A technical school wants a small wheeled robot to teach its first-year students what a program is. It has a human outline, with two arms and a text display in its head. A student keys in a list of moves, reads it back and starts it, with no computer at hand. The school builds the robots for its own classes, and students help with assembly and repair.

It runs indoors on hard floors, door ramps and tables. Between runs students pose the arms by hand, without tools, and hang small things on the hands. They will also pick it up by an arm or the head. It needs digits, four directions and a few command keys. The school already owns AA rechargeable cells and their chargers, and the robot must use them. It has to fit the classroom shelves.

Cost matters: this is a cheap-to-middling teaching aid, and common spares should be easy to find. The school has a general workshop for metal, wood and plastics, with electronics and paint benches. It can also order cut, cast, moulded, printed and machined work, springs and circuit boards from outside.

| Need | Target or limit |
|---|---|
| Quantity | 10 a year |
| Height, arms lowered | at most 550 mm |
| Width, hands at any angle | at most 400 mm |
| Mass | at most 2.5 kg |
| Supply | 6 V nominal, AA rechargeable cells |
| Running time | 2 h at 5 W |
| Speed on the level | at least 0.15 m/s |
| Ramp | 1 in 20 |
| Load in each hand | 50 g |
| Holding torque of each shoulder | 0.3 N m |
| Tilt without falling, any arm pose | 10° in any direction |
| Push on a key | 5 N |
| Lifted by one arm or the head | no damage |

The designer's answer:

**1. What a 2.5 kg robot must withstand**

I size everything at the mass limit, 2.5 × 9.81 = 24.5 N. Three cases matter:
- climbing the ramp;
- standing with both loaded arms swung to the worst side;
- being picked up by one arm.

Ten a year pays for no moulds or press tools. The shapes must come from stock, cut sheet, turned bar or printing.

**2. Three points on the floor, with the third in front**

Two driven wheels steer by their difference in speed, so there is no steering linkage. Four fixed wheels would scrub in every turn.

The free caster could go behind or ahead. With the arms held forward, I estimate the centre of mass 55 mm ahead of the axle, so a rear caster would let the robot fall on its face. The caster pivot therefore stands 129 mm ahead of the axle, and the cells lie well forward too.

The price is rearing. With both loaded arms behind, I estimate the centre of mass only 20 mm ahead and 186 mm high. The caster then lifts at atan(20/186) = 6°. A tail skid 61 mm behind the axle and 6 mm off the floor touches at about that angle. Over the skid the robot stands to atan(81/180) = 24°.

**3. Wheels and motors**

Ramp and rolling drag together take about 8% of the weight, or 2 N. On 80 mm wheels that is 0.04 N m each. A 25 mm gearmotor rated at 0.13 N m and 46 rpm covers this, and gives π × 0.08 × 46/60 = 0.19 m/s. The bridge limits current to 0.5 A, which caps torque at 0.24 N m.

If the caster lifts, each wheel carries 12.3 N, 21.5 mm outside the gearbox face. On the 4 mm shaft that is 264 N mm / 6.3 mm³ = 42 MPa, which steel takes easily. The gearbox's own bushes serve as wheel bearings; their wear under this overhang is to be tested. A brass hub is locked to the shaft's flat, and a spoked aluminium rim is pressed on it.

**4. Five cells**

6 V at 1.2 V a cell means five. At 2.5 Ah they hold 15 Wh, against the 10 Wh needed. Four would hold 12 Wh, but at 4.8 V they can't feed 5 V logic through a simple regulator. A 2 A fuse and the main switch sit in the rear wall.

**5. A case that is both chassis and desk**

The base is 262 × 188 mm, with a keypad slope of 16.5°. Folded sheet would need separate bosses, ledges and lugs. A shell printed in PA12 with 2.5 mm walls has them all in one piece. A 3 mm ABS floor closes it and carries caster, cells and controller, so these come out together.

The keypad has twenty keys on five bosses, 3 mm above an aluminium panel. Take a 30 mm strip of board between the front corner bosses, 190 mm apart. It would sag about 3 mm under 5 N, and the key legs clear the panel by only 1.4 mm. Two rubber pads hold the board up there.

**6. A body of water pipe**

Column, shoulders and arms could be printed or machined. PVC pipe of 25 × 1.9 mm with bought fittings is cheaper, hollow for the cable and replaceable anywhere.

Lifting by one arm puts 24.5 N × 0.158 m = 3.9 N m on the column. The pipe's section modulus is 741 mm³, so the stress is 5 MPa, against more than 40 for PVC. The column stands in a tank adaptor clamped through the deck, where a 2 mm aluminium doubler spreads the load.

The arms stand 158 mm out from the column. A turned hand then clears the base by 3 mm as drawn. Pivot play can take 0.1/13.5 × 226 = 1.7 mm of it and crooked cementing more, so the tolerances must be worked out.

**7. Joints that stay where they are put**

A motor in each shoulder would add cost, weight and wires across a joint, for arms that only pose. A clamp with a knob would be left loose. I use a spring-loaded friction pivot hidden in the pipe.

- **Need:** the hand reaches 226 mm, so 50 g asks 0.11 N m. The arm itself, about 125 g at roughly 0.12 m, adds 0.15. The total of 0.26 fits within the required 0.3.
- **Spring:** 1.6 mm wire, four active coils, pressed from 23 to 15 mm, gives about 110 N.
- **Shoulder:** a cork washer at 10.25 mm mean radius gives 110 × 0.4 × 0.01025 = 0.45 N m. At a poor coefficient of 0.3 it still gives 0.34.
- **Wrist:** nylon on PVC gives about 0.23 N m at a coefficient of 0.2. The hand needs about 0.01.

The screw seats hard on the stem's end, so the stem's length sets the spring force and nobody has to adjust it. The elbows are fixed.

**8. A head without a neck joint**

Two steel straps tie the head to the shoulder pipes, and a sleeve round the tee's upper socket keeps it upright. The two printed halves trap the face plate, back plate and ears, which saves their screws. Display and eyes share one board behind the face.

**9. Wires**

One twelve-core cable climbs inside the column. Its 12.3 × 3.8 mm plug passes the 21.2 mm bore. No cable crosses a moving joint. Leads between shell and floor have enough slack to lower the floor and unplug it.

**Making**

- **Nylon powder printing:** shell, skid, battery bay and door, head halves, crest, ears, hands, display spacer. Hollow parts need openings for loose powder.
- **Laser cutting:** ABS floor, acrylic inserts, aluminium panel, plates, doubler and motor brackets, steel straps. All are flat but the straps, which are bent.
- **Turning:** hubs, rims (spokes then milled), stubs and bushes, with working diameters reachable in one or two set-ups.
- **Sawing:** all pipes. Four are also bored at one end, because the raw bore varies.
- **Bought:** gearmotors, caster, tyres, pipe fittings, display, keys, cell holder, connectors and screws. Springs and bare boards are ordered.

**Assembly and service**

1. Clamp the adaptor and doubler to the deck; cement column, tee and shoulder pipes.
2. Fit switch, fuse, panel, keypad and motors to the shell.
3. Load the floor, feed the head cable up the column, plug in the leads, close the base and add the skid.
4. Fit wheels, then the lower head, face, back plate, ears and crown.
5. Build each pivot on the bench, then cement its bush into the pipe.
6. Insert the cells and trim the motor speeds through the floor.

Cells change through a door with one screw. With its wheel off, a motor slides off its bracket and comes out below. A worn pivot can't be opened, so its pipe has to be cut out and renewed with the fittings cemented to it. Students are to help with repairs, so this stays open: the bushes need removable fixings instead of cement.

**Check against the brief**

| Target | Verdict |
|---|---|
| Height 550 mm | Met: 487 |
| Width 400 mm | Met: 363 with the hands turned to their widest |
| Mass 2.5 kg | Estimated at 1.8 to 2.1 kg; to be weighed |
| 6 V from AA cells | Met: five cells |
| 2 h at 5 W | Met with 2.5 Ah cells: 15 Wh against 10; ask whether the school's hold at least 1.7 Ah |
| 0.15 m/s | Met: 0.19, about 0.17 on tired cells |
| Ramp 1 in 20 | Met: 0.04 N m needed, 0.13 rated |
| 50 g a hand, 0.3 N m a shoulder | 0.34 to 0.45 N m expected; friction to be tested |
| 10° tilt | About 24° rearward, but only about 12° diagonally forward with both loaded arms straight ahead; to be tested |
| 5 N on a key | To be tested |
| Lifted by arm or head | Pipe stress is low; deck, pivots, head fixings and cemented joints to be tested |
| Use on tables | Missed: it can run over the edge |
| Cost | Not costed; to be priced before release |
| Fit on the shelves | Their depth must be asked; the robot is 256 mm deep with its upper arms plumb |
| Key in, read back and start a list | Not shown: keys and display are there, but key markings and the processor's program must still be made |

These weak spots are unsolved:
- The caster lifts at 6° in the worst pose, and steering suffers until it drops again. The program must keep starts gentle: on the level, 9.81 × 20/186 = 1 m/s² lifts it too.
- The hub grips only 6.5 mm of shaft, and the wheel's middle lies 9.5 mm beyond the shaft's end. It needs a gearmotor with a longer shaft.
- Moves are timed without encoders, so distances drift with the cells' charge. Whether the school needs encoders has to be asked.

One hazard I can't accept: on a table the robot can run over the edge and fall on a student. It still lacks sensors that stop it short of the edge forwards, backwards and turning; they must be added, and tried at a guarded table edge, before release. Their places depend on how far the robot runs on when braked from 0.19 m/s, which has to be measured. At the back the shell ends only 23 mm behind the axle and the wheels stand outside it, so sensors there need brackets of their own. Also to be worked out are their wiring and how they tell an edge from the top of a door ramp.

design.py (build123d, millimetres) builds the pieces and their assembly, and ends with product, the parts list, where each made piece names the folder of its shop programs. Its other words: bodies: what moves as one, the first standing still; joins: how the copies of a body hold; joints: a tree, each at 0 in the pose drawn; holds_by: the pair that keeps a setting, or hand, or load; rolls: how it runs on the floor; springs: their two ends; cables: drawn only; order: each copy with the way it comes from, and how far; show: about six seconds of the product at work; along: threaded on before the wire is fixed; in_place: wound, tied or threaded where it sits; yearly: how many are made in a year; spec: the ratings, loads, sizes and flows of such a product; turn: leaves its place by turning; drives: what moves each axis; tools: tool points with their payload. Part 1 of 2:

FILE: design.py
"""A keypad-programmed hobby robot with two driven wheels, pipe arms and a display for a face."""
from math import cos, radians, sin, tan

from build123d import *


# The robot faces -y. Of each pair, copy 1 is on its right (-x) and copy 2 on its left.
SIDES = (-1, 1)
UP = (Align.CENTER, Align.CENTER, Align.MIN)
DOWN = (Align.CENTER, Align.CENTER, Align.MAX)

# Fastenings
m3_clear, m3_wide, m4_clear = 3.4, 3.8, 4.5
set_screw_l = 5
tapping_pilot, tapping_depth = 2.3, 9  # for 2.9 tapping screws
insert_d, insert_l = 4, 4  # M3 heat-set insert
captive_washers = {3: (7, 0.5), 4: (9, 0.8), 4.2: (12, 1)}  # across and thick, by the screw's size
standoff_d, standoff_l, clinch_hole = 4.2, 8, 5.4  # self-clinching M3 standoff and M4 nut
play, wide_play = 0.3, 0.5  # round printed and laser-cut pieces; the wider one over long spans and in sockets that turn
lead_in = 0.5

# Base shell
base_w, base_front, base_rear = 262, -146, 42
base_z = 44  # underside above the floor
nose_h, deck_h, slope_angle = 48, 81, 16.5
corner_r, edge_r = 5, 2.5
wall = 2.5
base_d, base_y = base_rear - base_front, (base_rear + base_front) / 2
deck_z = base_z + deck_h
lens_w, lens_h, lens_t, lens_r, lens_sunk = 9, 13, 2, 2, 1.5
lens_x, lens_z = 118, 31
lug_d, lug_h = 9, 12
lug_x, lug_middle_x, lug_front_y, lug_side_y, lug_rear_y = 122.5, 24, -137.5, -55, 33.5
side_lugs = [(s * lug_x, y) for s in SIDES for y in (lug_front_y, lug_side_y)]
middle_lugs = [(s * lug_middle_x, y) for s in SIDES for y in (lug_front_y, lug_rear_y)]  # they carry the caster's load
lug_places = side_lugs + middle_lugs
rear_rib_l = 12  # the ribs over the rear lugs take the tail skid's thrust
switch_x, fuse_x, switch_h = -55, -90, 52  # in the rear wall
switch_body, fuse_d = (19, 12.7), 12
switch_l, fuse_l, tab_size, tab_pitch, receptacle_size = 11, 24, (0.8, 4.8, 6.1), 7, (3.5, 7, 15)  # 4.8 push-on tabs to IEC 61210
# The tail skid stands clear of the floor, and catches the robot after 6 degrees when it rears
skid_y, skid_gap, skid_d, skid_w = 80, 6, 10, 58
skid_foot_y, skid_foot_t, skid_cheek_t, skid_h = 22, 3, 4, 28

# Panel and keypad: x across, y up the slope from the nose
panel_w, panel_l, panel_t, panel_y = 228, 102, 1, 60
ledge_t, window_w, window_l = 2.5, 208, 74
keypad_w, keypad_l, keypad_y = 204, 100, 58
board_t, board_hole, keypad_gap = 1.6, 3.2, 3
# From here on, from the middle of the keypad
keypad_corners = [(s * 95, t * 44) for s in SIDES for t in SIDES]
keypad_middle = (-5, 12)
keypad_screws = keypad_corners + [keypad_middle]
boss_d, boss_depth, bridge_w = 6.5, 8, 10  # the keypad stands on bosses that come up through the panel
panel_windows = [((-49, 3), (70, 62)), ((47, 6), (86, 56))]  # middle and size, under the keys' solder joints
keypad_pads, pad_d = [(-25, -43), (34, -31)], 8  # they keep a hard press from bringing the solder joints onto the panel
mode_x, mode_y, mode_pitch = -76, -35, 20.3
cross_x, cross_y, cross_reach = -25, -5, (20, 26)
digit_x, digit_y, digit_pitch = 23, -42, 22.5
# Five columns of four keys: modes, directions and three of digits
key_places = [(mode_x, mode_y + k * mode_pitch) for k in range(4)]
key_places += [(cross_x + a * cross_reach[0], cross_y + b * cross_reach[1]) for a, b in ((0, -1), (-1, 0), (1, 0), (0, 1))]
key_places += [(digit_x + c * digit_pitch, digit_y + k * digit_pitch) for c in range(3) for k in range(4)]
key_w, key_h, key_cover_t, key_button_d, key_top, key_travel = 12, 3.2, 0.3, 7, 5, 0.3
key_legs, key_leg_hole, key_studs = (12.5, 5), 1.3, 9
pin_pitch, pin_w, pin_hole, plug_grip = 2.54, 0.64, 1.0, 0.04  # 0.1 inch headers
header_h, header_tail, header_plug_h = 2.5, 14, 14
keypad_blank = 2  # the way that is pulled and plugged as a key
row_header, column_header = (-91, -6, 90, 5), (10, 45, 0, 7)  # x, y, turn, ways

# Floor plate and what it carries
floor_t = 3
floor_z = base_z + floor_t
motor_notch_x, motor_notch_y = 50, 5  # a motor slides inward off its bracket and comes out below
caster_y, caster_trail, caster_holes = -110, 11, (30, 24)
caster_plate, caster_t, caster_race_d, caster_race_h = (40, 34), 1.5, 28, 4
roller_d, roller_w, roller_pin = 32, 13, 4
bay_x, bay_y, bay_room, bay_h, bay_wall = -72, -96, (81, 62), 18, 2  # the cells lie well forward, against tipping back
bay_lugs = [(s * 45.5, t * 24) for s in SIDES for t in SIDES]
caster_screws = [(s * caster_holes[0] / 2, caster_y + t * caster_holes[1] / 2) for s in SIDES for t in SIDES]
door_size, door_tongue, door_screw_y, door_tab = (83, 64), (14, 12), 38, (20, 3, 1.5)
bay_window, door_rim, door_skin = (32, 50), 5, 1.8
holder_size, holder_floor, holder_screws = (77, 58, 16), 1.5, [(s * 22.5, 0) for s in SIDES]  # for IEC HR6 cells
cell_count, cell_d, cell_l, cell_pitch, cell_room = 5, 14.3, 50.3, 15, 14.6
holder_lead_x = (cell_count - 1) * cell_pitch / 2
cell_z = holder_floor + 7.4
controller_size, controller_x, controller_y, standoff_h = (80, 100), 72, -82, 10
controller_holes = [(s * 35, t * 45) for s in SIDES for t in SIDES]
trimmers, trimmer_hole = {"Right": (20, -43), "Left": (33, -34), "Contrast": (19, -31)}, 6  # under the controller, set through the floor
xh_pitch, xh_w, xh_h, xh_floor, xh_plug_w, xh_plug_h = 2.5, 5.75, 7, 2, 4.1, 7.75  # JST XH
sockets = {"Power": (-22, 44, 0, 3), "Switch": (-34, 31, 90, 4), "Right motor": (2, 44, 0, 2), "Left motor": (20, 44, 0, 2),
           "Keypad": (-34, -22, 90, 9), "Head": (34, -8, 90, 12)}  # x, y, turn, ways

# Drive
wheel_d, wheel_x, axle_y = 80, 148, 19
axle_z = wheel_d / 2
tyre_w, tyre_stretch = 15, 1.5  # the tyre's bore is that much under the rim
rim_d, rim_w, rim_groove_d, rim_groove_w = 58, 12, 54, 8
dish_d, dish_floor_d, dish_depth = 51, 47, 6
spokes, spoke_w, window_radii, window_corner = 8, 2.5, (9, 22.5), 2.2
hub_d, hub_l, hub_seat_d, hub_press, hub_nose_d, hub_nose_l, hub_nose_r = 14, 10, 8, 0.08, 7.6, 19, 2
hub_screw_z = 3.5
hub_x = wheel_x - rim_w / 2 - hub_l
plate_t = 2  # brackets and doubler
bracket_bolt_ys, bracket_bolt_z = (-29, 27), 66
bracket_margin, bracket_foot_r = 8, 12.5
motor_x = base_w / 2 - wall - plate_t
gearbox_d, gearbox_l, can_d, can_l = 25, 25, 24.4, 31  # 25 mm gearmotor
pilot_d, pilot_l, motor_holes, tag_y, tag_l = 7, 2.5, 17, 8, 4
shaft_d, shaft_l, shaft_flat, shaft_flat_l, shaft_play = 4, 12, 1.5, 8, 0.03
hub_bore_l = motor_x + shaft_l - hub_x  # the shaft's end stops the hub clear of the shell
power_d, signal_d, head_cable_d = 1.4, 1, 6  # leads and cables
tie_x, tie_w, tie_t = 79, 2.5, 1

# Pipework: 25 x 1.9 solvent-weld water pipe and sockets to ISO 1452
pipe_d, pipe_wall = 25, 1.9
pipe_bore = pipe_d - 2 * pipe_wall
fitting_d, waist_d, collar_d, collar_l = 30, 29, 32, 5
socket_start, socket_depth, cement_gap = 16, 19, 0.1
socket_end = socket_start + socket_depth
flange_d, flange_t, octagon_af, octagon_h = 72, 4, 38, 27
tail_d, tail_pitch, tail_l, deck_hole = 33.25, 2.309, 25, 34  # G1 thread
flange_nut_d, flange_nut_h = 54, 13
doubler_size, doubler_pegs, doubler_peg_d = (160, 56), [(s * 70, 0) for s in SIDES], 5
doubler_window, doubler_window_x = (32, 34), 47
shoulder_z, shoulder_x, upper_arm, forearm = 355, 158, 160, 160
arm_angles = (40, 36)  # ahead of plumb
grommet_l, grommet_t, grommet_squeeze = 6, 2, 0.3
hand_d, hand_wall, hand_l, hand_mouth = 28, 2, 38, 100
hand_floor, hand_skirt = 14, 18

# Shoulders and wrists: a journal turns in a bush, and a spring draws their faces together with 112 N
seat_d, seat_l = 21.6, 15  # bored, as the pipe comes with any bore from 20.4 to 21.4
bush_l, bush_flange_d, bush_flange_t, bush_floor = 17, 24.4, 3, 2.5
journal_d, journal_l, journal_play, printed_journal_play = 16, 13.5, 0.1, 0.4
stem_d, stem_hole, stem_pilot, stem_pilot_l = 8.4, 9, 3.4, 20  # the stem carries the spring and a 4.2 tapping screw
spring_wire, spring_d, spring_coils, spring_free, spring_l = 1.6, 12.2, 4, 23, 15
stub_l, stub_hollow_d, stub_hollow_l = 16, 16, 10
friction_bore, friction_d, friction_t = 17, 24, 1
stem_end = bush_l + spring_l
shoulder_face = socket_start + stub_l + friction_t  # from the bend's corner to the bush
column_z = deck_z + octagon_h - socket_depth
column_l = shoulder_z - socket_start - column_z
shoulder_pipe_l = shoulder_x - socket_start - shoulder_face - bush_flange_t
upper_arm_l = upper_arm - 2 * socket_start
forearm_l = forearm - socket_start - hand_floor - bush_flange_t

# Head: z from its seam
head_w, head_top_w, head_l, head_h = 140, 130, 150, 100
head_y, head_peak, head_gap, head_seam = 12, 9, 16.5, 1
head_wall = 2
head_z = shoulder_z + head_gap + head_h / 2
thin_t, face_y, back_y = 1, -59, 74
rib_h, rib_t = 1.5, 1.5  # a pair of ribs holds each plate
post_places = [(s * 53, y) for s in SIDES for y in (-28, 52)]
post_d, post_pin_d, post_play, post_socket, post_floor, post_bore = 11, 7, 1, 2, 3, 6.5
strap_x, strap_w, strap_rise, strap_span, strap_holes, strap_bend_r = 42.5, 12, 9, 56, 43, 1
saddle_w, saddle_h, sleeve_wall = 20, 8, 2
yoke_w, yoke_t = 8, 5  # a bar over each saddle takes the pull of its strap
display_z, display_board, display_holes = -14, (84, 44), (76, 36)  # 16 x 2 module
bezel_size, bezel_h, view_size, display_gap = (71, 26), 8.5, (64, 16), 7
display_ways, display_pins, display_socket_h, spacer_t = 16, (-12, 18), 7.1, 2
eye_d, eye_l, eye_x, eye_z = 10, 13.5, 50, 32
eye_flange, eye_lead, eye_pin, eye_hole = 2, 22, 0.5, 0.9
brow_size, head_board_window = (110, 12), (60, 20)  # the head board's bar for the eyes, and its opening
head_board_z = -display_gap - 2 * board_t - standoff_h  # behind the face plate
phd_y, phd_pitch, phd_hole, phd_size, phd_plug = 13, 2, 0.75, (13.9, 5, 6.5), (12.3, 3.8, 7.5)  # JST PHD 2 x 6
ear_l, ear_h, ear_t, ear_y = 116, 11, 4, 28
ear_slot, ear_slot_y, ear_eye_d = (46, 5), -20, 8
ear_pegs, peg_neck, peg_head = (-50, 34), (8, 4), (12, 8, 2)
crest_l, crest_w, crest_h, crest_end_h, crest_rake = 122, 12, 15, 11, 6
crest_screws = [(0, s * 35) for s in SIDES]
crest_pockets, crest_pocket_h = ((0, 60), (-47, 14), (47, 14)), 9  # middle and length


def row(ways, pitch):
    """Pin positions along x about the middle."""
    return [((k - (ways - 1) / 2) * pitch, 0) for k in range(ways)]


def header_pins(ways):
    """The pins of a keypad header, without the way that serves as its key."""
    return [pin for way, pin in enumerate(row(ways, pin_pitch), 1) if way != keypad_blank]


def seat(item, z=0):
    """Place of a header or socket on its board."""
    return Location((item[0], item[1], z), (0, 0, item[2]))


# Base

def make_base_shell():
    slope = Plane(Location((0, base_front, nose_h), (slope_angle, 0, 0)))
    keypad = Plane(slope.location * Pos(0, keypad_y, 0))
    with BuildPart() as room:
        with BuildSketch():
            with Locations((0, base_y)):
                RectangleRounded(base_w - 2 * wall, base_d - 2 * wall, corner_r - wall)
        extrude(amount=deck_h - wall)
        split(bisect_by=slope.offset(-wall), keep=Keep.BOTTOM)
    with BuildPart() as shell:
        with BuildSketch():
            with Locations((0, base_y)):
                RectangleRounded(base_w, base_d, corner_r)
        extrude(amount=deck_h)
        split(bisect_by=slope, keep=Keep.BOTTOM)
        fillet([e for e in shell.edges() if e.bounding_box().min.Z > 1], edge_r)
        add(room.part, mode=Mode.SUBTRACT)
        # Ledge, recess and window for the panel
        with BuildSketch(slope.offset(-panel_t)):
            with Locations((0, panel_y)):
                RectangleRounded(panel_w + 3 * wall, panel_l + 3 * wall, corner_r)
        extrude(amount=-ledge_t)
        with BuildSketch(slope):
            with Locations((0, panel_y)):
                RectangleRounded(panel_w + 2 * wide_play, panel_l + 2 * wide_play, 1 + wide_play)
        extrude(amount=-panel_t, mode=Mode.SUBTRACT)
        with BuildSketch(keypad):
            RectangleRounded(window_w, window_l, corner_r)
            with Locations((column_header[0], column_header[1] - 5)):
                RectangleRounded(24, 17, 2)
            with Locations((keypad_middle[0], 0)):
                Rectangle(bridge_w, panel_l, mode=Mode.SUBTRACT)
        extrude(amount=-panel_t - ledge_t, mode=Mode.SUBTRACT)
        # The keypad's bosses; the middle one stands on a ribbed bridge
        with BuildSketch(keypad.offset(-panel_t)):
            with Locations((keypad_middle[0], 0)):
                Rectangle(wall, keypad_l)
            with Locations(keypad_screws):
                Circle(lug_d / 2)
        extrude(amount=-boss_depth)
        with Locations([keypad.location * Pos(x, y, keypad_gap) for x, y in keypad_screws]):
            Cylinder(boss_d / 2, keypad_gap + panel_t, align=DOWN)
            Cylinder(tapping_pilot / 2, tapping_depth, align=DOWN, mode=Mode.SUBTRACT)
        # Lugs for the floor plate, each tied to its wall
        with BuildSketch(Plane.XY.offset(floor_t)):
            for x, y in side_lugs:
                SlotCenterPoint((x / lug_x * base_w / 2, y), (x, y), lug_d)
            for x, y in middle_lugs:
                SlotCenterPoint((x, base_rear if y == lug_rear_y else base_front), (x, y), lug_d)
            with Locations((0, base_y)):
                RectangleRounded(base_w - wall, base_d - wall, corner_r, mode=Mode.INTERSECT)
        extrude(amount=lug_h)
        with Locations([(s * lug_middle_x, base_rear - rear_rib_l, floor_t + lug_h) for s in SIDES]):
            Box(wall, rear_rib_l - wall, deck_h - wall - floor_t - lug_h, align=(Align.CENTER, Align.MIN, Align.MIN))
        with Locations([(x, y, floor_t) for x, y in lug_places]):
            Cylinder(tapping_pilot / 2, tapping_depth, align=UP, mode=Mode.SUBTRACT)
        with Locations((0, 0, deck_h)):
            Hole(deck_hole / 2, wall)
        with Locations([(x, y, deck_h - wall) for x, y in doubler_pegs]):
            Cone(doubler_peg_d / 2 - lead_in, doubler_peg_d / 2, plate_t + 1, align=DOWN)
        # Front recesses, bracket bolts, switch and fuse
        with BuildSketch(Plane.XZ.offset(-base_front)):
            with Locations([(s * lens_x, lens_z) for s in SIDES]):
                RectangleRounded(lens_w + play, lens_h + play, lens_r)
        extrude(amount=-lens_sunk, mode=Mode.SUBTRACT)
        with BuildSketch(Plane.YZ):
            with Locations([(y, bracket_bolt_z - base_z) for y in bracket_bolt_ys]):
                Circle(m4_clear / 2)
        extrude(amount=base_w / 2, both=True, mode=Mode.SUBTRACT)
        with BuildSketch(Plane.XZ.offset(-base_rear)):
            with Locations((switch_x, switch_h)):
                Rectangle(switch_body[0] + play, switch_body[1] + play)
            with Locations((fuse_x, switch_h)):
                Circle((fuse_d + play) / 2)
        extrude(amount=wall, mode=Mode.SUBTRACT)
    return shell.part


def make_tail_skid():
    """Its foot lies under the floor plate, and its two cheeks bear on the rear wall."""
    shoe = (skid_y, skid_gap + skid_d / 2 - base_z)
    with BuildPart() as skid:
        with BuildSketch(*[Plane.YZ.offset(s * lug_middle_x) for s in SIDES]):
            Polygon((base_rear, skid_h), (base_rear, 0), (base_rear - skid_cheek_t, 0), (base_rear - skid_cheek_t, -2 * skid_foot_t),
                    (shoe[0] - 2, shoe[1] - 3), (shoe[0] + 3, shoe[1] + 2), (base_rear + skid_cheek_t, skid_h), align=None)
        extrude(amount=skid_cheek_t / 2, both=True)
        with Locations((0, skid_foot_y, 0)):
            Box(skid_w, base_rear + skid_cheek_t - skid_foot_y, skid_foot_t, align=(Align.CENTER, Align.MIN, Align.MAX))
        with Locations((0, *shoe)):
            Cylinder(skid_d / 2, skid_w, rotation=(0, 90, 0))
        fillet(skid.edges().filter_by(GeomType.CIRCLE).filter_by(lambda e: abs(e.arc_center.X) > skid_w / 2 - 1), 2)
        with Locations([(s * lug_middle_x, lug_rear_y) for s in SIDES]):
            Hole(m3_clear / 2, skid_foot_t)
    return skid.part


def make_front_insert():
    with BuildPart() as insert:
        with BuildSketch():
            RectangleRounded(lens_w, lens_h, lens_r)
        extrude(amount=lens_t)
    return insert.part


def make_panel():
    """About the middle of the keypad."""
    with BuildPart() as panel:
        with BuildSketch():
            with Locations((0, panel_y - keypad_y)):
                RectangleRounded(panel_w, panel_l, 1)
            with Locations(keypad_screws):
                Circle(boss_d / 2 + wide_play, mode=Mode.SUBTRACT)
            for middle, size in panel_windows:
                with Locations(middle):
                    RectangleRounded(*size, corner_r, mode=Mode.SUBTRACT)
            for header in (row_header, column_header):
                with Locations(seat(header)):
                    RectangleRounded(header[3] * pin_pitch + 3, 5.5, 1.5, mode=Mode.SUBTRACT)
        extrude(amount=panel_t)
    return panel.part


def make_floor_plate():
    with BuildPart() as floor:
        with BuildSketch():
            with Locations((0, base_y)):
                RectangleRounded(base_w - 2 * (wall + wide_play), base_d - 2 * (wall + wide_play), corner_r - wall)
            with Locations([(s * base_w / 2, base_rear) for s in SIDES]):
                RectangleRounded(base_w - 2 * motor_notch_x, 2 * (base_rear - motor_notch_y), 3, mode=Mode.SUBTRACT)
            with Locations((bay_x, bay_y)):
                add(door_outline(play), mode=Mode.SUBTRACT)
                with Locations(bay_lugs):
                    Circle(m3_clear / 2, mode=Mode.SUBTRACT)
            with Locations(lug_places):
                Circle(m3_wide / 2, mode=Mode.SUBTRACT)
            with Locations(caster_screws):
                Circle(m3_wide / 2, mode=Mode.SUBTRACT)
            with Locations((controller_x, controller_y)):
                with Locations(controller_holes):
                    Circle(m3_clear / 2, mode=Mode.SUBTRACT)
                with Locations(*trimmers.values()):
                    Circle(trimmer_hole / 2, mode=Mode.SUBTRACT)
        extrude(amount=floor_t)
    return floor.part


def make_doubler():
    with BuildPart() as doubler:
        with BuildSketch():
            RectangleRounded(*doubler_size, corner_r)
            Circle(deck_hole / 2, mode=Mode.SUBTRACT)
            with Locations([(s * doubler_window_x, 0) for s in SIDES]):
                RectangleRounded(*doubler_window, corner_r, mode=Mode.SUBTRACT)
            with Locations(doubler_pegs):
                Circle(doubler_peg_d / 2 + play, mode=Mode.SUBTRACT)
        extrude(amount=plate_t)
    return doubler.part


def door_outline(gap):
    with BuildSketch(mode=Mode.PRIVATE) as outline:
        RectangleRounded(door_size[0] + 2 * gap, door_size[1] + 2 * gap, 2)
        with Locations((0, door_size[1] / 2)):
            RectangleRounded(door_tongue[0] + 2 * gap, 2 * (door_tongue[1] + gap), 4)
    return outline.sketch


def make_battery_bay():
    """Open below; it stands on the floor plate, and its tongue takes the caster's screws."""
    caster_lugs = [(x - bay_x, y - bay_y) for x, y in caster_screws]
    holder_lugs = [(x, y, bay_h) for x, y in holder_screws]
    with BuildPart() as bay:
        with BuildSketch():
            RectangleRounded(bay_room[0] + 2 * bay_wall, bay_room[1] + 2 * bay_wall, 3)
        extrude(amount=bay_h + bay_wall)
        with BuildSketch():
            RectangleRounded(bay_room[0] + 5 * bay_wall, bay_room[1] + 5 * bay_wall, 3)
            with Locations((caster_plate[0] / 2 - bay_x, caster_y - bay_y)):
                RectangleRounded(-bay_x, caster_plate[1], 5, align=(Align.MAX, Align.CENTER))
        extrude(amount=bay_wall)
        with Locations(bay_lugs + caster_lugs + [(0, door_screw_y)]):
            Cylinder(lug_d / 2, lug_h, align=UP)
        with Locations(holder_lugs):
            Cylinder(lug_d / 2, lug_h - bay_wall, align=UP)
        Box(*bay_room, bay_h, align=UP, mode=Mode.SUBTRACT)
        with BuildSketch(Plane.XY.offset(bay_h)):
            RectangleRounded(*bay_window, corner_r)
        extrude(amount=bay_wall, mode=Mode.SUBTRACT)
        with Locations(bay_lugs + caster_lugs + holder_lugs):
            Cylinder(tapping_pilot / 2, tapping_depth, align=UP, mode=Mode.SUBTRACT)
        with Locations((0, door_screw_y)):
            Cylinder(insert_d / 2, insert_l + 2, align=UP, mode=Mode.SUBTRACT)
        # Notches for the door's tab and the holder's leads
        with Locations((0, -door_size[1] / 2)):
            Box(door_tab[0] + 2, 12, 6, align=UP, mode=Mode.SUBTRACT)
        with Locations([(s * holder_lead_x, bay_room[1] / 2, bay_h - 8) for s in SIDES]):
            Box(8, 3 * bay_wall, 6, align=UP, mode=Mode.SUBTRACT)
    return bay.part


def make_battery_door():
    with BuildPart() as door:
        extrude(door_outline(0), amount=floor_t)
        with BuildSketch(Plane.XY.offset(door_skin)):
            RectangleRounded(door_size[0] - 2 * door_rim, door_size[1] - 2 * door_rim, 2)
        extrude(amount=floor_t, mode=Mode.SUBTRACT)
        with Locations((0, -door_size[1] / 2, floor_t)):
            Box(door_tab[0], 2 * door_tab[1], door_tab[2], align=UP)
        with Locations((0, door_screw_y, floor_t)):
            Hole(m3_clear / 2)
        chamfer(door.faces().sort_by(Axis.Z)[0].outer_wire().edges(), 1)
    return door.part


def make_cell_holder():
    cells = [(x, 0, cell_z) for x, _ in row(cell_count, cell_pitch)]
    room = holder_size[1] - 4
    with BuildPart() as holder:
        Box(*holder_size, align=UP)
        with Locations(cells):
            Cylinder(cell_room / 2, room, rotation=(90, 0, 0), mode=Mode.SUBTRACT)
            Box(cell_d - 0.7, room, cell_d, align=UP, mode=Mode.SUBTRACT)
        with Locations((0, 0, cell_z + 3)):
            Box(2 * holder_lead_x, room, cell_d, align=UP, mode=Mode.SUBTRACT)
        # Contact springs and studs at both ends of each cell
        with Locations([(x, s * (room + cell_l) / 4, z) for x, _, z in cells for s in SIDES]):
            Cylinder(3, (room - cell_l) / 2, rotation=(90, 0, 0))
        with Locations([(x, y, holder_size[2]) for x, y in holder_screws]):
            CounterBoreHole(board_hole / 2, 3.2, holder_size[2] - holder_floor)
    return holder.part


def make_cell():
    with BuildPart() as cell:
        Cylinder(cell_d / 2, cell_l - 1.2, align=UP)
        chamfer(cell.edges().filter_by(GeomType.CIRCLE), 0.4)
        Cylinder(2.55, cell_l, align=UP)
    return cell.part


def make_main_switch():
    with BuildPart() as switch:
        Box(*switch_body, switch_l, align=DOWN)
        Box(21, 15, 2, align=UP)
        with BuildSketch(Plane.XZ):
            Polygon((-8.3, 2), (8.3, 2), (8.3, 5.1), (0, 3.1), (-8.3, 3.1), align=None)
        extrude(amount=5, both=True)
        with Locations([(x, 0, -switch_l) for x, _ in row(2, tab_pitch)]):
            Box(*tab_size, align=DOWN)
    return switch.part


def make_fuse_holder():
    with BuildPart() as holder:
        Cylinder(7.5, 3, align=UP)
        Cylinder(6, 9, align=UP)
        Cylinder(fuse_d / 2, 10, align=DOWN)
        Cylinder(5, fuse_l, align=DOWN)
        with Locations([(x, 0, -fuse_l) for x, _ in row(2, tab_pitch)]):
            Box(*tab_size, align=DOWN)
        with Locations((0, 0, 9)):
            Box(8, 1.2, 1.5, align=DOWN, mode=Mode.SUBTRACT)
    return holder.part


def make_receptacle():
    """An insulated push-on contact; its mouth is at z = 0."""
    with BuildPart() as receptacle:
        Box(*receptacle_size, align=DOWN)
        fillet(receptacle.edges().filter_by(Axis.Z), 1)
        Box(tab_size[0] - plug_grip, tab_size[1], tab_size[2] + 1, align=DOWN, mode=Mode.SUBTRACT)
    return receptacle.part


# Boards, keys and plugs

def make_keypad_board():
    with BuildPart() as board:
        with BuildSketch():
            Rectangle(keypad_w, keypad_l)
            with Locations(keypad_screws):
                Circle(board_hole / 2, mode=Mode.SUBTRACT)
            with Locations(key_places):
                with GridLocations(*key_legs, 2, 2):
                    Circle(key_leg_hole / 2, mode=Mode.SUBTRACT)
            for header in (row_header, column_header):
                with Locations(seat(header)):
                    with Locations(row(header[3], pin_pitch)):
                        Circle(pin_hole / 2, mode=Mode.SUBTRACT)
        extrude(amount=board_t)
    return board.part


def make_controller_board():
    with BuildPart() as board:
        with BuildSketch():
            RectangleRounded(*controller_size, 3)
            with Locations(controller_holes):
                Circle(board_hole / 2, mode=Mode.SUBTRACT)
            for socket in sockets.values():
                with Locations(seat(socket)):
                    with Locations(row(socket[3], xh_pitch)):
                        Circle(pin_hole / 2, mode=Mode.SUBTRACT)
        extrude(amount=board_t)
    return board.part


def make_key():
    with BuildPart() as key:
        Box(key_w, key_w, key_h, align=UP)
        with Locations((0, 0, key_h)):
            Hole(key_button_d / 2 + 0.7, 1 + key_travel)
            with GridLocations(key_studs, key_studs, 2, 2):
                Cylinder(0.9, 2 * key_cover_t, align=UP)
        with Locations((0, 0, 1.5)):
            with GridLocations(*key_legs, 2, 2):
                Box(0.6, 0.9, 4.7, align=DOWN)
    return key.part


def make_key_cover():
    with BuildPart() as cover:
        with BuildSketch(Plane.XY.offset(key_h)):
            RectangleRounded(key_w - 0.4, key_w - 0.4, 1)
            Circle(key_button_d / 2 + 0.1, mode=Mode.SUBTRACT)
            with GridLocations(key_studs, key_studs, 2, 2):
                Circle(0.9, mode=Mode.SUBTRACT)
        extrude(amount=key_cover_t)
    return cover.part


def make_key_button():
    with BuildPart() as button:
        with Locations((0, 0, key_h)):
            Cylinder(key_button_d / 2 + 0.6, 1, align=DOWN)
            Cylinder(key_button_d / 2, key_top - key_h, align=UP)
        chamfer(button.edges().sort_by(Axis.Z)[-1], 0.3)
    return button.part


def make_header(ways):
    """Its long pins point down through board and panel."""
    with BuildPart() as header:
        Box(ways * pin_pitch, pin_pitch, header_h, align=UP)
        with Locations(header_pins(ways)):
            Box(pin_w, pin_w, header_tail, align=DOWN)
    return header.part


def make_header_plug(ways):
    with BuildPart() as plug:
        Box(ways * pin_pitch, pin_pitch, header_plug_h, align=DOWN)
        with Locations(header_pins(ways)):
            Box(pin_w, pin_w - plug_grip, 8, align=DOWN, mode=Mode.SUBTRACT)
    return plug.part


def make_keypad_pad():
    with BuildPart() as pad:
        with BuildSketch():
            Circle(pad_d / 2)
        extrude(amount=-keypad_gap, taper=12)
    return pad.part


def make_socket(ways):
    with BuildPart() as socket:
        Box((ways + 1) * xh_pitch, xh_w, xh_h, align=UP)
        with Locations((0, 0, xh_floor)):
            Box(ways * xh_pitch + 0.7, xh_plug_w - plug_grip, xh_h, align=UP, mode=Mode.SUBTRACT)
        with Locations([(s * (ways - 1) * xh_pitch / 2, -xh_w / 2, xh_floor + 1) for s in SIDES]):
            Box(1, 2, xh_h, align=UP, mode=Mode.SUBTRACT)
        with Locations(row(ways, xh_pitch)):
            Box(pin_w, pin_w, 3.4, align=DOWN)
    return socket.part


def make_plug(ways):
    """Two ribs key it to its socket."""
    with BuildPart() as plug:
        with Locations((0, 0, xh_floor)):
            Box(ways * xh_pitch + 0.7, xh_plug_w, xh_plug_h, align=UP)
        with Locations([(s * (ways - 1) * xh_pitch / 2, -xh_plug_w / 2, xh_floor + 1) for s in SIDES]):
            Box(0.8, 1.8, xh_plug_h - 1, align=UP)
    return plug.part


# Drive and caster

def make_motor_bracket():
    """Flat, about the motor's shaft: x runs rearward and y upward."""
    bolts = [(y - axle_y, bracket_bolt_z - axle_z) for y in bracket_bolt_ys]
    left, right, top = bolts[0][0] - bracket_margin, bolts[1][0] + bracket_margin, bolts[0][1] + bracket_margin
    heel = floor_z + 1 - axle_z
    with BuildPart() as bracket:
        with BuildSketch() as outline:
            with BuildLine():
                Polyline((bracket_foot_r, 0), (bracket_foot_r, heel), (right, top - 2 * bracket_margin), (right, top), (left, top),
                         (left, top - 2 * bracket_margin), (-bracket_foot_r, heel), (-bracket_foot_r, 0))
                ThreePointArc((-bracket_foot_r, 0), (0, -bracket_foot_r), (bracket_foot_r, 0))
            make_face()
            fillet(outline.vertices().filter_by(lambda v: v.Y > 1), 4)
            Circle(pilot_d / 2 + 0.1, mode=Mode.SUBTRACT)
            with Locations(row(2, motor_holes)):
                Circle(m3_clear / 2, mode=Mode.SUBTRACT)
            with Locations(bolts):
                Circle(clinch_hole / 2, mode=Mode.SUBTRACT)
        extrude(amount=plate_t)
    return bracket.part


def make_gearmotor():
    """Gearbox and motor; the mounting face is at z = 0."""
    with BuildPart() as motor:
        Cylinder(gearbox_d / 2, gearbox_l, align=DOWN)
        with Locations((0, 0, -gearbox_l)):
            Cylinder(can_d / 2, can_l, align=DOWN)
        chamfer(motor.edges().filter_by(GeomType.CIRCLE).sort_by(Axis.Z)[0], 1)
        with Locations((0, 0, -gearbox_l - can_l)):
            Cylinder(3, 1.5, align=DOWN)
            with Locations(row(2, 2 * tag_y)):
                Box(0.5, 2, tag_l, align=DOWN)
        with Locations(row(2, motor_holes)):
            Hole(1.5, 6)
        Cylinder(pilot_d / 2, pilot_l, align=UP)
        with Locations((0, 0, pilot_l)):
            Hole(shaft_d / 2, pilot_l + 12)
    return motor.part


def make_motor_shaft():
    with BuildPart() as shaft:
        with Locations((0, 0, shaft_l)):
            Cylinder((shaft_d - shaft_play) / 2, shaft_l + 12, align=DOWN)
        chamfer(shaft.edges().sort_by(Axis.Z)[-1], 0.3)
        with Locations((shaft_flat, 0, shaft_l)):
            Box(shaft_d, shaft_d, shaft_flat_l, align=(Align.MIN, Align.CENTER, Align.MAX), mode=Mode.SUBTRACT)
    return shaft.part


def make_motor_capacitor():
    """A ceramic disc with a lead to each of the motor's tags."""
    with BuildPart() as capacitor:
        Cylinder(2.5, 2, align=DOWN)
        with Locations((0, 0, -0.25)):
            Box(2 * tag_y - 0.5, 0.5, 0.5)
    return capacitor.part


def make_motor_tie():
    """It straps both leads to the top of the motor's can, which is +y, and takes any pull off the tags."""
    with BuildPart() as tie:
        with BuildSketch():
            for skin, mode in ((tie_t, Mode.ADD), (0, Mode.SUBTRACT)):
                Circle(can_d / 2 + skin, mode=mode)
                with Locations((0, can_d / 2)):
                    RectangleRounded(2 * (power_d + skin), 2 * (power_d + skin), power_d / 2 + skin, mode=mode)
        extrude(amount=tie_w / 2, both=True)
        with PolarLocations(can_d / 2 + tie_t / 2, 1, 55):
            Box(3.5, 4, 4.5, align=(Align.MIN, Align.CENTER, Align.CENTER))
    return tie.part


def make_hub():
    seat_r, seat_end = (hub_seat_d + hub_press) / 2, hub_l + rim_w - dish_depth
    with BuildPart() as hub:
        with BuildSketch(Plane.XZ) as profile:
            Polygon((0, 0), (hub_d / 2 - lead_in, 0), (hub_d / 2, lead_in), (hub_d / 2, hub_l - lead_in), (hub_d / 2 - lead_in, hub_l),
                    (seat_r, hub_l), (seat_r, seat_end), (hub_nose_d / 2, seat_end + 1), (hub_nose_d / 2, hub_l + hub_nose_l),
                    (0, hub_l + hub_nose_l), align=None)
            fillet(profile.vertices().group_by(Axis.Y)[-1].sort_by(Axis.X)[-1], hub_nose_r)
        revolve(axis=Axis.Z)
        with Locations(Plane.XY.reverse()):
            CounterSinkHole(shaft_d / 2, shaft_d / 2 + lead_in, hub_bore_l, 90)
        with Locations(Location((hub_d / 2, 0, hub_screw_z), (0, 90, 0))):
            Hole(1.5, hub_d / 2)
    return hub.part


def spoke_window():
    """The opening between two spokes, about +x."""
    half = 180 / spokes
    apex = spoke_w / 2 / sin(radians(half))
    with BuildSketch(mode=Mode.PRIVATE) as window:
        Polygon((apex, 0), *[(apex + rim_d, s * rim_d * tan(radians(half))) for s in SIDES], align=None)
        Circle(window_radii[1], mode=Mode.INTERSECT)
        Circle(window_radii[0], mode=Mode.SUBTRACT)
        fillet(window.vertices(), window_corner)
    return window.sketch


def make_rim():
    lip = (rim_w - rim_groove_w) / 2
    with BuildPart() as rim:
        with BuildSketch(Plane.XZ):
            Polygon((hub_seat_d / 2 + lead_in, 0), (rim_d / 2, 0), (rim_d / 2, lip), (rim_groove_d / 2, lip), (rim_groove_d / 2, rim_w - lip),
                    (rim_d / 2, rim_w - lip), (rim_d / 2, rim_w), (dish_d / 2, rim_w), (dish_floor_d / 2, rim_w - dish_depth),
                    (hub_seat_d / 2, rim_w - dish_depth), (hub_seat_d / 2, lead_in), align=None)
        revolve(axis=Axis.Z)
        with BuildSketch():
            with PolarLocations(0, spokes, 180 / spokes):
                add(spoke_window())
        extrude(amount=rim_w, mode=Mode.SUBTRACT)
    return rim.part


def make_tyre():
    with BuildPart() as tyre:
        with BuildSketch(Plane.XZ):
            with Locations(((wheel_d - tyre_w) / 2, 0)):
                Circle(tyre_w / 2)
            Rectangle(rim_d - tyre_stretch, 2 * tyre_w, mode=Mode.SUBTRACT)
            with Locations(((rim_groove_d - tyre_stretch) / 2, 0)):
                Rectangle(4, rim_groove_w, align=(Align.MIN, Align.CENTER))
        revolve(axis=Axis.Z)
    return tyre.part


def make_caster_plate():
    """Mounting plate with its ball race and king pin, below z = 0."""
    with BuildPart() as plate:
        with BuildSketch():
            RectangleRounded(*caster_plate, 4)
            with GridLocations(*caster_holes, 2, 2):
                Circle(m3_clear / 2, mode=Mode.SUBTRACT)
        extrude(amount=-caster_t)
        Cylinder(caster_race_d / 2, caster_t + caster_race_h, align=DOWN)
        Cylinder(3, 2 * caster_t + caster_race_h + 0.1, align=DOWN)
        with Locations((0, 0, -2 * caster_t - caster_race_h - 0.1)):
            Cylinder(5, caster_t, align=DOWN)
    return plate.part


def make_caster_fork():
    top, axle, inside = -caster_t - caster_race_h, roller_d / 2 - base_z, roller_w / 2 + lead_in
    with BuildPart() as fork:
        with BuildSketch(Plane.YZ):
            Polygon((-11, top), (-11, top - 3), (caster_trail - 4, axle - 3), (caster_trail + 5, axle), (11, top), align=None)
            with Locations((caster_trail, axle)):
                Circle(5.5)
        extrude(amount=inside + caster_t, both=True)
        with Locations((0, 0, top - caster_t)):
            Box(2 * inside, 2 * roller_d, base_z, align=DOWN, mode=Mode.SUBTRACT)
        with Locations((0, 0, top)):
            Cylinder(caster_race_d / 2, caster_t, align=DOWN)
            Hole(3.05, caster_t)
        # Riveted axle
        with Locations(Location((0, caster_trail, axle), (0, 90, 0))):
            Cylinder(roller_pin / 2, 2 * inside)
            with Locations([(0, 0, s * (inside + caster_t)) for s in SIDES]):
                Cylinder(3.5, 3)
    return fork.part


def make_caster_roller():
    with BuildPart() as roller:
        Cylinder(roller_d / 2, roller_w)
        fillet(roller.edges().filter_by(GeomType.CIRCLE), 3)
        Hole(roller_pin / 2 + 0.05)
    return roller.part


# Pipework

def make_pipe(length, seated=False):
    """A seated end is bored for a pivot bush."""
    with BuildPart() as pipe:
        with BuildSketch():
            Circle(pipe_d / 2)
            Circle(pipe_bore / 2, mode=Mode.SUBTRACT)
        extrude(amount=length)
        if seated:
            with Locations((0, 0, length)):
                CounterSinkHole(seat_d / 2, seat_d / 2 + lead_in, seat_l, 90)
    return pipe.part


def make_column():
    return make_pipe(column_l)


def make_shoulder_pipe():
    return make_pipe(shoulder_pipe_l, seated=True)


def make_upper_arm():
    return make_pipe(upper_arm_l)


def make_forearm():
    return make_pipe(forearm_l, seated=True)


def make_pivot_bush():
    """Its flange's face, at z = 0, is the brake face; the spring stands on its floor."""
    body, bore, depth = (seat_d - cement_gap) / 2, journal_d / 2, bush_l - bush_floor
    with BuildPart() as bush:
        with BuildSketch(Plane.XZ):
            Polygon((bore + lead_in, 0), (bush_flange_d / 2, 0), (bush_flange_d / 2, bush_flange_t), (body, bush_flange_t), (body, bush_l - lead_in),
                    (body - lead_in, bush_l), (stem_hole / 2, bush_l), (stem_hole / 2, depth), (bore, depth), (bore, lead_in), align=None)
        revolve(axis=Axis.Z)
    return bush.part


def pivot_journal(clearance, washer_t):
    """Journal and stem, up from the face that presses on the bush or its washer. The screw seats hard on the stem's end."""
    radius, step, end = (journal_d - clearance) / 2, washer_t + journal_l, washer_t + stem_end
    with BuildPart(mode=Mode.PRIVATE) as journal:
        with BuildSketch(Plane.XZ):
            Polygon((0, 0), (radius, 0), (radius, step - lead_in), (radius - lead_in, step), (stem_d / 2, step), (stem_d / 2, end - lead_in),
                    (stem_d / 2 - lead_in, end), (0, end), align=None)
        revolve(axis=Axis.Z)
        with Locations((0, 0, end)):
            Hole(stem_pilot / 2, stem_pilot_l)
    return journal.part


def make_shoulder_stub():
    """Below z = 0 it fills the bend's socket as a pipe would."""
    with BuildPart() as stub:
        Cylinder(pipe_d / 2, stub_l, align=DOWN)
        chamfer(stub.edges().sort_by(Axis.Z)[0], lead_in)
        with Locations(Plane.XY.offset(-stub_l).reverse()):
            Hole(stub_hollow_d / 2, stub_hollow_l)
        add(pivot_journal(journal_play, friction_t))
    return stub.part


def make_pivot_spring():
    return make_ring(spring_d - 2 * spring_wire, spring_d, spring_l)


def pipe_socket():
    """A socket with its collar, along z from the fitting's middle."""
    bore = (pipe_d + cement_gap) / 2
    with BuildPart(mode=Mode.PRIVATE) as socket:
        with BuildSketch(Plane.XZ) as profile:
            Polygon((bore, socket_start), (fitting_d / 2, socket_start), (fitting_d / 2, socket_end - collar_l - 1),
                    (collar_d / 2, socket_end - collar_l), (collar_d / 2, socket_end), (bore + lead_in, socket_end),
                    (bore, socket_end - lead_in), align=None)
            fillet(profile.vertices().group_by(Axis.X)[-1], 0.8)
        revolve(axis=Axis.Z)
    return socket.part


def make_elbow():
    """Its sockets lie along +z and +x from the corner."""
    with BuildPart() as elbow:
        with BuildSketch(Plane.XY.offset(socket_start)):
            Circle(waist_d / 2)
            Circle(pipe_bore / 2, mode=Mode.SUBTRACT)
        revolve(axis=Axis((socket_start, 0, socket_start), (0, -1, 0)), revolution_arc=90)
        with Locations(Rot(0, 0, 0), Rot(0, 90, 0)):
            add(pipe_socket())
    return elbow.part


def make_tee():  # a fourth socket leads the cable into the head and keeps the head upright
    with BuildPart() as tee:
        for diameter, mode in ((waist_d, Mode.ADD), (pipe_bore, Mode.SUBTRACT)):
            Cylinder(diameter / 2, 2 * socket_start, rotation=(0, 90, 0), mode=mode)
            Cylinder(diameter / 2 - 0.1, 2 * socket_start, mode=mode)
        with Locations([Rot(0, turn, 0) for turn in (0, 90, 180, 270)]):
            add(pipe_socket())
    return tee.part


def make_hand():
    """An open trough along x; the forearm enters from -z."""
    bore = pipe_d / 2 + wide_play
    with BuildPart() as hand:
        with BuildSketch(Plane.XZ):
            Polygon((0, 0), (10, 0), (fitting_d / 2, 2 - hand_floor), (fitting_d / 2, -hand_skirt), (bore + lead_in, -hand_skirt),
                    (bore, lead_in - hand_skirt), (bore, -hand_floor), (0, -hand_floor), align=None)
        revolve(axis=Axis.Z)
        with BuildSketch(Plane.YZ):
            Circle(hand_d / 2 - 0.1)
        extrude(amount=hand_l / 2, both=True)
        with BuildSketch(Plane.YZ):
            Circle(hand_d / 2 - hand_wall)
            Polygon((0, 0), *[(s * hand_d * tan(radians(hand_mouth / 2)), hand_d) for s in (1, -1)], align=None)
        extrude(amount=hand_l / 2, both=True, mode=Mode.SUBTRACT)
        with Locations(Location((0, 0, -hand_floor), (180, 0, 0))):
            add(pivot_journal(printed_journal_play, 0))
    return hand.part


def make_tank_adaptor():
    with BuildPart() as adaptor:
        Cylinder(flange_d / 2, flange_t, align=UP)
        fillet(adaptor.edges().sort_by(Axis.Z)[-1], 2)
        with BuildSketch():
            RegularPolygon(octagon_af / 2, 8, major_radius=False, rotation=22.5)
        extrude(amount=octagon_h)
        chamfer(adaptor.faces().sort_by(Axis.Z)[-1].edges(), 1)
        Cylinder(tail_d / 2, tail_l, align=DOWN)
        with Locations((0, 0, octagon_h)):
            CounterBoreHole(pipe_bore / 2, (pipe_d + cement_gap) / 2, socket_depth)
    return adaptor.part


def make_flange_nut():
    with BuildPart() as nut:
        Cylinder(flange_nut_d / 2, 3, align=DOWN)
        with BuildSketch():
            RegularPolygon(21, 8, major_radius=False, rotation=22.5)
        extrude(amount=-flange_nut_h)
        Hole(tail_d / 2)
    return nut.part


def make_grommet():
    """Slit on one side, so that it goes over the finished cable; the slit is left undrawn"""
    with BuildPart() as grommet:
        Cylinder((pipe_d + cement_gap + grommet_squeeze) / 2, grommet_l, align=DOWN)
        chamfer(grommet.edges().sort_by(Axis.Z)[0], 1)
        Cylinder(fitting_d / 2, grommet_t, align=UP)
        Hole(head_cable_d / 2)
    return grommet.part


def make_head_strap():
    """About the pipe's axis, which is z; its ears lie on the +y side and point outward along x."""
    reach = pipe_d / 2 + thin_t / 2
    level = strap_rise - thin_t / 2
    with BuildPart() as strap:
        with BuildSketch():
            with BuildLine():
                for s in SIDES:
                    FilletPolyline((s * reach, 0), (s * reach, level), (s * strap_span / 2, level), radius=strap_bend_r + thin_t / 2)
                ThreePointArc((-reach, 0), (0, -reach), (reach, 0))
            trace(line_width=thin_t)
        extrude(amount=strap_w / 2, both=True)
        with Locations([Location((x, strap_rise, 0), (-90, 0, 0)) for x, _ in row(2, strap_holes)]):
            Hole(standoff_d / 2, thin_t)
    return strap.part


# Head

def head_section(inset):
    """The head's six-sided section across y, that far inside its skin."""
    waist, brow, high = head_w / 2 - inset, head_top_w / 2 - inset * (1 - (head_w - head_top_w) / head_h), head_h / 2 - inset
    with BuildSketch(mode=Mode.PRIVATE) as section:
        Polygon((waist, 0), (brow, high), (-brow, high), (-waist, 0), (-brow, -high), (brow, -high), align=None)
        fillet(section.vertices().filter_by(lambda v: abs(v.Y) > 1), max(edge_r + 0.5 - inset, 1))
    return section.sketch


def head_half(way):
    """The half above (1) or below (-1) the seam, with ribs for both plates and notches for the ears."""
    front, rear = head_y - head_l / 2, head_y + head_l / 2
    plates, groove = [Plane.XZ.offset(-y - thin_t / 2) for y in (face_y, back_y)], thin_t + play
    with BuildPart(mode=Mode.PRIVATE) as half:
        with BuildSketch(Plane.XZ):
            add(head_section(0))
            add(head_section(head_wall), mode=Mode.SUBTRACT)
        extrude(amount=head_l, both=True)
        with BuildSketch(*plates):
            add(head_section(head_wall / 2))
            add(head_section(head_wall + rib_h), mode=Mode.SUBTRACT)
        extrude(amount=groove / 2 + rib_t, both=True)
        with BuildSketch(*plates):
            add(head_section(head_wall))
        extrude(amount=groove / 2, both=True, mode=Mode.SUBTRACT)
        with BuildSketch(Plane.YZ):
            corners = [(front, 0), (rear, 0), (rear - head_peak, way * head_h / 2), (front - head_peak, way * head_h / 2)]
            Polygon(*corners[::way], align=None)
        extrude(amount=head_w, both=True, mode=Mode.INTERSECT)
        # The seam shows as a fine groove
        with Locations([(s * head_w / 2, head_y) for s in SIDES]):
            Box(head_seam, 2 * head_l, head_seam, mode=Mode.SUBTRACT)
        with Locations([(0, ear_y + y) for y in ear_pegs]):
            Box(head_w, peg_neck[0] + play, peg_neck[1] + play, mode=Mode.SUBTRACT)
    return half.part


def make_head_top():
    with BuildPart() as top:
        add(head_half(1))
        with Locations([(x, y, -post_socket) for x, y in post_places]):
            Cylinder(post_pin_d / 2, head_h / 2 - head_wall + post_socket, align=UP)
            Cylinder(tapping_pilot / 2, tapping_depth, align=UP, mode=Mode.SUBTRACT)
        chamfer([f.outer_wire().edge() for f in top.faces().group_by(Axis.Z)[0]], lead_in)
        with Locations([(x, y, head_h / 2) for x, y in crest_screws]):
            Hole(m3_clear / 2, head_wall)
    return top.part


def make_head_bottom():
    under = -head_h / 2
    with BuildPart() as bottom:
        add(head_half(-1))
        with Locations([(x, y, under) for x, y in post_places]):
            Cylinder(post_d / 2, head_h / 2, align=UP)
            Cylinder(post_bore / 2, head_h / 2 - post_socket - post_floor, align=UP, mode=Mode.SUBTRACT)
        with Locations(post_places):
            CounterBoreHole(m3_clear / 2, (post_pin_d + post_play) / 2, post_socket, post_socket + post_floor)
        # Saddles on the shoulder pipes
        with Locations([(s * strap_x, 0, under) for s in SIDES]):
            Box(strap_w, saddle_w, saddle_h, align=DOWN)
        with Locations((0, 0, under - head_gap)):
            Cylinder(pipe_d / 2, head_w, rotation=(0, 90, 0), mode=Mode.SUBTRACT)
        # A sleeve round the tee's upper socket
        with Locations(Plane.XY.offset(under).reverse()):
            Cylinder(collar_d / 2 + play + sleeve_wall, socket_end - head_gap, align=DOWN)
            CounterSinkHole(collar_d / 2 + play, collar_d / 2 + play + lead_in, socket_end - head_gap, 90)
        with BuildSketch(Plane.XY.offset(under)):
            with Locations([(s * strap_x, 0) for s in SIDES]):
                SlotCenterToCenter(strap_holes, yoke_w, rotation=90)
        extrude(amount=yoke_t)
        with Locations((0, 0, under + yoke_t)):
            with GridLocations(2 * strap_x, strap_holes, 2, 2):
                Hole(m3_clear / 2, yoke_t)
    return bottom.part


def make_back_plate():
    with BuildPart() as plate:
        extrude(head_section(head_wall + play), amount=thin_t)
    return plate.part


def make_face_plate():
    with BuildPart() as plate:
        with BuildSketch():
            add(head_section(head_wall + play))
            with Locations([(s * eye_x, eye_z) for s in SIDES]):
                Circle(eye_d / 2 + 0.1, mode=Mode.SUBTRACT)
            with Locations((0, display_z)):
                RectangleRounded(bezel_size[0] + 1, bezel_size[1] + 1, 0.5, mode=Mode.SUBTRACT)
                with GridLocations(*display_holes, 2, 2):
                    Circle(m3_clear / 2, mode=Mode.SUBTRACT)
        extrude(amount=thin_t)
    return plate.part


def make_display_board():
    """Its front is z = 0; a pin header stands on its back."""
    with BuildPart() as board:
        Box(*display_board, board_t, align=DOWN)
        with GridLocations(*display_holes, 2, 2):
            Hole(board_hole / 2)
        with Locations((*display_pins, -board_t)):
            Box(display_ways * pin_pitch, pin_pitch, header_h, align=DOWN)
            with Locations(row(display_ways, pin_pitch)):
                Box(pin_w, pin_w, header_h + 6, align=DOWN)
    return board.part


def make_display_spacer():
    """A frame round the bezel, with a post on each screw."""
    with BuildPart() as spacer:
        with BuildSketch(Plane.XY.offset(display_gap)):
            RectangleRounded(*display_board, 3)
            Rectangle(bezel_size[0] + 2 * wide_play, bezel_size[1] + 2 * wide_play, mode=Mode.SUBTRACT)
        extrude(amount=-spacer_t)
        with GridLocations(*display_holes, 2, 2):
            Cylinder(boss_d / 2, display_gap, align=UP)
            Hole(m3_clear / 2)
    return spacer.part


def make_head_board():
    """About the middle of the face; display and eyes stand on its front, and the cable's socket on its back."""
    with BuildPart() as board:
        with BuildSketch() as outline:
            with Locations((0, display_z - display_board[1] / 2)):
                Rectangle(display_board[0] + 2, eye_z - display_z + display_board[1] / 2, align=(Align.CENTER, Align.MIN))
            with Locations((0, eye_z)):
                Rectangle(*brow_size)
            fillet(outline.vertices(), 2)
            with Locations((0, display_z)):
                RectangleRounded(*head_board_window, 3, mode=Mode.SUBTRACT)
                with GridLocations(*display_holes, 2, 2):
                    Circle(board_hole / 2, mode=Mode.SUBTRACT)
                with Locations(display_pins):
                    with Locations(row(display_ways, pin_pitch)):
                        Circle(pin_hole / 2, mode=Mode.SUBTRACT)
            with Locations([(s * eye_x, eye_z) for s in SIDES]):
                with Locations(row(2, pin_pitch)):
                    Circle(eye_hole / 2, mode=Mode.SUBTRACT)
            with Locations((0, phd_y)):
                with GridLocations(phd_pitch, phd_pitch, 6, 2):
                    Circle(phd_hole / 2, mode=Mode.SUBTRACT)
        extrude(amount=board_t)
    return board.part


def make_display_socket():
    with BuildPart() as socket:
        Box(display_ways * pin_pitch, pin_pitch, display_socket_h, align=UP)
        with Locations(row(display_ways, pin_pitch)):
            Box(pin_w, pin_w, 3, align=DOWN)
            with Locations((0, 0, 1)):
                Box(pin_w, pin_w - plug_grip, display_socket_h, align=UP, mode=Mode.SUBTRACT)
    return socket.part


def make_face_socket():
    with BuildPart() as socket:
        Box(*phd_size, align=UP)
        with Locations((0, 0, xh_floor)):
            Box(phd_plug[0], phd_plug[1] - plug_grip, phd_size[2], align=UP, mode=Mode.SUBTRACT)
        with Locations((0, -phd_size[1] / 2, xh_floor + 1)):
            Box(2.2, 2, phd_size[2], align=UP, mode=Mode.SUBTRACT)
        with GridLocations(phd_pitch, phd_pitch, 6, 2):
            Box(0.5, 0.5, 3, align=DOWN)
    return socket.part

def make_face_plug():
    """A rib keys it; it passes through the column and the tee."""
    with BuildPart() as plug:
        with Locations((0, 0, xh_floor)):
            Box(*phd_plug, align=UP)
        with Locations((0, -phd_plug[1] / 2, xh_floor + 1)):
            Box(2, 1.2, phd_plug[2] - 1, align=UP)
    return plug.part


def make_display_bezel():
    with BuildPart() as bezel:
        Box(*bezel_size, bezel_h, align=UP)
        chamfer(bezel.faces().sort_by(Axis.Z)[-1].edges(), 0.4)
        Box(*view_size, bezel_h, align=UP, mode=Mode.SUBTRACT)
    return bezel.part


def make_display_glass():
    with BuildPart() as glass:
        Box(*view_size, bezel_h - 0.6, align=UP)
    return glass.part


def make_eye():
    """A 10 mm lamp; its flange lies below z = 0."""
    with BuildPart() as eye:
        with BuildSketch(Plane.XZ):
            with BuildLine():
                Polyline((0, eye_l), (0, -eye_flange), (eye_d / 2 + 0.5, -eye_flange), (eye_d / 2 + 0.5, 0), (eye_d / 2, 0), (eye_d / 2, eye_l - eye_d / 2))
                RadiusArc((0, eye_l), (eye_d / 2, eye_l - eye_d / 2), eye_d / 2)
            make_face()
        revolve(axis=Axis.Z)
        with Locations(row(2, pin_pitch)):
            Box(eye_pin, eye_pin, eye_lead, align=DOWN)
    return eye.part


def make_ear():
    """It lies on the ridge of the seam, at x = 0; two headed pegs are trapped between the halves."""
    with BuildPart() as ear:
        Box(ear_t, ear_l, ear_h, align=(Align.MIN, Align.CENTER, Align.CENTER))
        chamfer(ear.faces().sort_by(Axis.X)[-1].edges(), 0.8)
        with BuildSketch(Plane.YZ):
            with Locations((ear_slot_y, 0)):
                Rectangle(*ear_slot)
                Circle(ear_eye_d / 2)
        extrude(amount=ear_t, both=True, mode=Mode.SUBTRACT)
        neck = head_wall + lead_in
        with Locations([(-neck / 2, y) for y in ear_pegs]):
            Box(neck + 1, *peg_neck)
        with Locations([(-neck - peg_head[2] / 2, y) for y in ear_pegs]):
            Box(peg_head[2], *peg_head[:2])
    return ear.part


def make_crest():
    shoulder = crest_l / 2 - crest_rake
    with BuildPart() as crest:
        with BuildSketch(Plane.YZ) as side:
            with BuildLine():
                Polyline((-shoulder, crest_end_h), (-crest_l / 2, 0), (crest_l / 2, 0), (shoulder, crest_end_h))
                ThreePointArc((shoulder, crest_end_h), (0, crest_h), (-shoulder, crest_end_h))
            make_face()
            fillet(side.vertices().filter_by(lambda v: v.Y > 1), 5)
        extrude(amount=crest_w / 2, both=True)
        fillet([e for f in crest.faces().filter_by(Axis.X) for e in f.edges() if e.center().Z > 1], 2)
        with BuildSketch():
            for y, length in crest_pockets:
                with Locations((0, y)):
                    RectangleRounded(crest_w - 2 * head_wall, length, 2)
        extrude(amount=crest_pocket_h, mode=Mode.SUBTRACT)
        with Locations(crest_screws):
            Cylinder(tapping_pilot / 2, tapping_depth, align=UP, mode=Mode.SUBTRACT)
    return crest.part


# Standard parts

def make_pan_screw(d, length):
    head_d, head_k = {2.9: (5.5, 2.4), 3: (5.6, 2.4), 4: (8, 3.1), 4.2: (8, 3.5)}[d]
    tip_r, tip_l = {2.9: (0.3, 2.3), 4.2: (0.4, 3.4)}.get(d, (0.38 * d, 0.12 * d))
    with BuildPart(mode=Mode.PRIVATE) as screw:
        with BuildSketch(Plane.XZ) as profile:
            Polygon((0, -length), (tip_r, -length), (d / 2, tip_l - length), (d / 2, 0), (head_d / 2, 0), (head_d / 2, head_k), (0, head_k), align=None)
            fillet(profile.vertices().group_by(Axis.Y)[-1].sort_by(Axis.X)[-1], 0.55 * head_k)
        revolve(axis=Axis.Z)
        with Locations([Location((0, 0, head_k), (0, 0, turn)) for turn in (0, 90)]):
            Box(d, d / 4, head_k / 2, align=DOWN, mode=Mode.SUBTRACT)
    return screw.part


def make_washer_screw(d, length):
    """A pan head screw with a captive washer, which stands on z = 0."""
    washer_d, washer_t = captive_washers[d]
    with BuildPart() as screw:
        Cylinder(washer_d / 2, washer_t, align=UP)
        with Locations((0, 0, washer_t)):
            add(make_pan_screw(d, length))
    return screw.part


def make_set_screw(length):
    with BuildPart() as screw:
        Cylinder(1.5, length, align=DOWN)
        chamfer(screw.edges().sort_by(Axis.Z)[0], 0.35)
        with BuildSketch():
            RegularPolygon(0.75, 6, major_radius=False)
        extrude(amount=-1.5, mode=Mode.SUBTRACT)
    return screw.part


def make_hexagon(d, flats, height):
    """A thin nut or a standoff, tapped through."""
    with BuildPart(mode=Mode.PRIVATE) as nut:
        with BuildSketch():
            RegularPolygon(flats / 2, 6, major_radius=False)
            Circle(d / 2, mode=Mode.SUBTRACT)
        extrude(amount=height)
    return nut.part


def make_clinch_nut():
    with BuildPart() as nut:
        Cylinder(7.9 / 2, 2, align=UP)
        Cylinder(clinch_hole / 2, 0.9, align=DOWN)
        Hole(2)
    return nut.part


def make_ring(bore, outside, height, align=UP):
    """A washer, round standoff, threaded insert or coil spring."""
    with BuildPart() as ring:
        Cylinder(outside / 2, height, align=align)
        Hole(bore / 2)
    return ring.part


# Places
FLIP = Rot(180, 0, 0)
at_base = Pos(0, 0, base_z)
at_slope = Location((0, base_front, base_z + nose_h), (slope_angle, 0, 0)) * Pos(0, keypad_y, 0)
at_keypad = at_slope * Pos(0, 0, keypad_gap + board_t)
at_keys = [at_keypad * Pos(x, y) for x, y in key_places]
at_row_plug, at_column_plug = [at_keypad * seat(header, 6 - header_tail) for header in (row_header, column_header)]
at_switch, at_fuse = [Location((x, base_rear, base_z + switch_h), (-90, 0, 0)) for x in (switch_x, fuse_x)]
at_tabs = [place * Pos(x, 0, -depth) for place, depth in ((at_fuse, fuse_l), (at_switch, switch_l)) for x, _ in row(2, tab_pitch)]
at_bay = Pos(bay_x, bay_y, floor_z)
at_holder = at_bay * Pos(0, 0, bay_h) * Rot(0, 180, 0)
at_controller = Pos(controller_x, controller_y, floor_z + standoff_h)
at_socket = {name: at_controller * seat(socket, board_t) for name, socket in sockets.items()}
at_caster = Pos(0, caster_y, base_z)
roller_centre = (0, caster_y + caster_trail, roller_d / 2)
outward = [Plane((0, axle_y, axle_z), x_dir=(0, 1, 0), z_dir=(s, 0, 0)).location for s in SIDES]
at_motors = [place * Pos(0, 0, motor_x) for place in outward]
at_hubs = [place * Pos(0, 0, hub_x) for place in outward]
bracket_bolts = [Location((s * base_w / 2, y, bracket_bolt_z), (0, s * 90, 0)) for s in SIDES for y in bracket_bolt_ys]
at_tee = Pos(0, 0, shoulder_z)
at_upper_arms = [Location((s * shoulder_x, 0, shoulder_z), (180 - angle, 0, 0)) for s, angle in zip(SIDES, arm_angles)]
at_bends = [place * Rot(0, 0, turn) for place, turn in zip(at_upper_arms, (0, 180))]
at_forearms = [place * Location((0, 0, upper_arm), (-90, 0, 0)) for place in at_upper_arms]
at_hands = [place * Pos(0, 0, forearm) for place in at_forearms]
# Pivots 1 and 2 are the shoulders, 3 and 4 the wrists; z runs from the bush's face into its pipe
at_shoulders = [place * Location((shoulder_face, 0, 0), (0, 90, 0)) for place in at_bends]
at_pivots = at_shoulders + [place * Pos(0, 0, -hand_floor) * FLIP for place in at_hands]
at_head = Pos(0, 0, head_z)
at_face = at_head * Location((0, face_y + thin_t, 0), (90, 0, 0))
at_display = at_face * Pos(0, display_z, -display_gap)
at_head_board = at_face * Pos(0, 0, head_board_z)
at_face_socket = at_head_board * Pos(0, phd_y) * FLIP
at_eyes = [at_face * Pos(s * eye_x, eye_z) for s in SIDES]
display_bolts = [at_display * Pos(s * display_holes[0] / 2, t * display_holes[1] / 2) for s in SIDES for t in SIDES]
strap_bolts = [at_tee * Pos(s * strap_x, t * strap_holes / 2) for s in SIDES for t in SIDES]

if __name__ == "__main__":
    m3x6, tapping, long_tapping = [make_pan_screw(*size) for size in ((3, 6), (2.9, 9.5), (2.9, 13))]
    m3x14, m4x10, pivot_screw = [make_washer_screw(*size) for size in ((3, 14), (4, 10), (4.2, 19))]
    insert, set_screw, clinch_nut = make_ring(3, insert_d, insert_l, DOWN), make_set_screw(set_screw_l), make_clinch_nut()
    standoff, strap_standoff = make_hexagon(3, 5.5, standoff_h), make_ring(3, standoff_d, standoff_l)
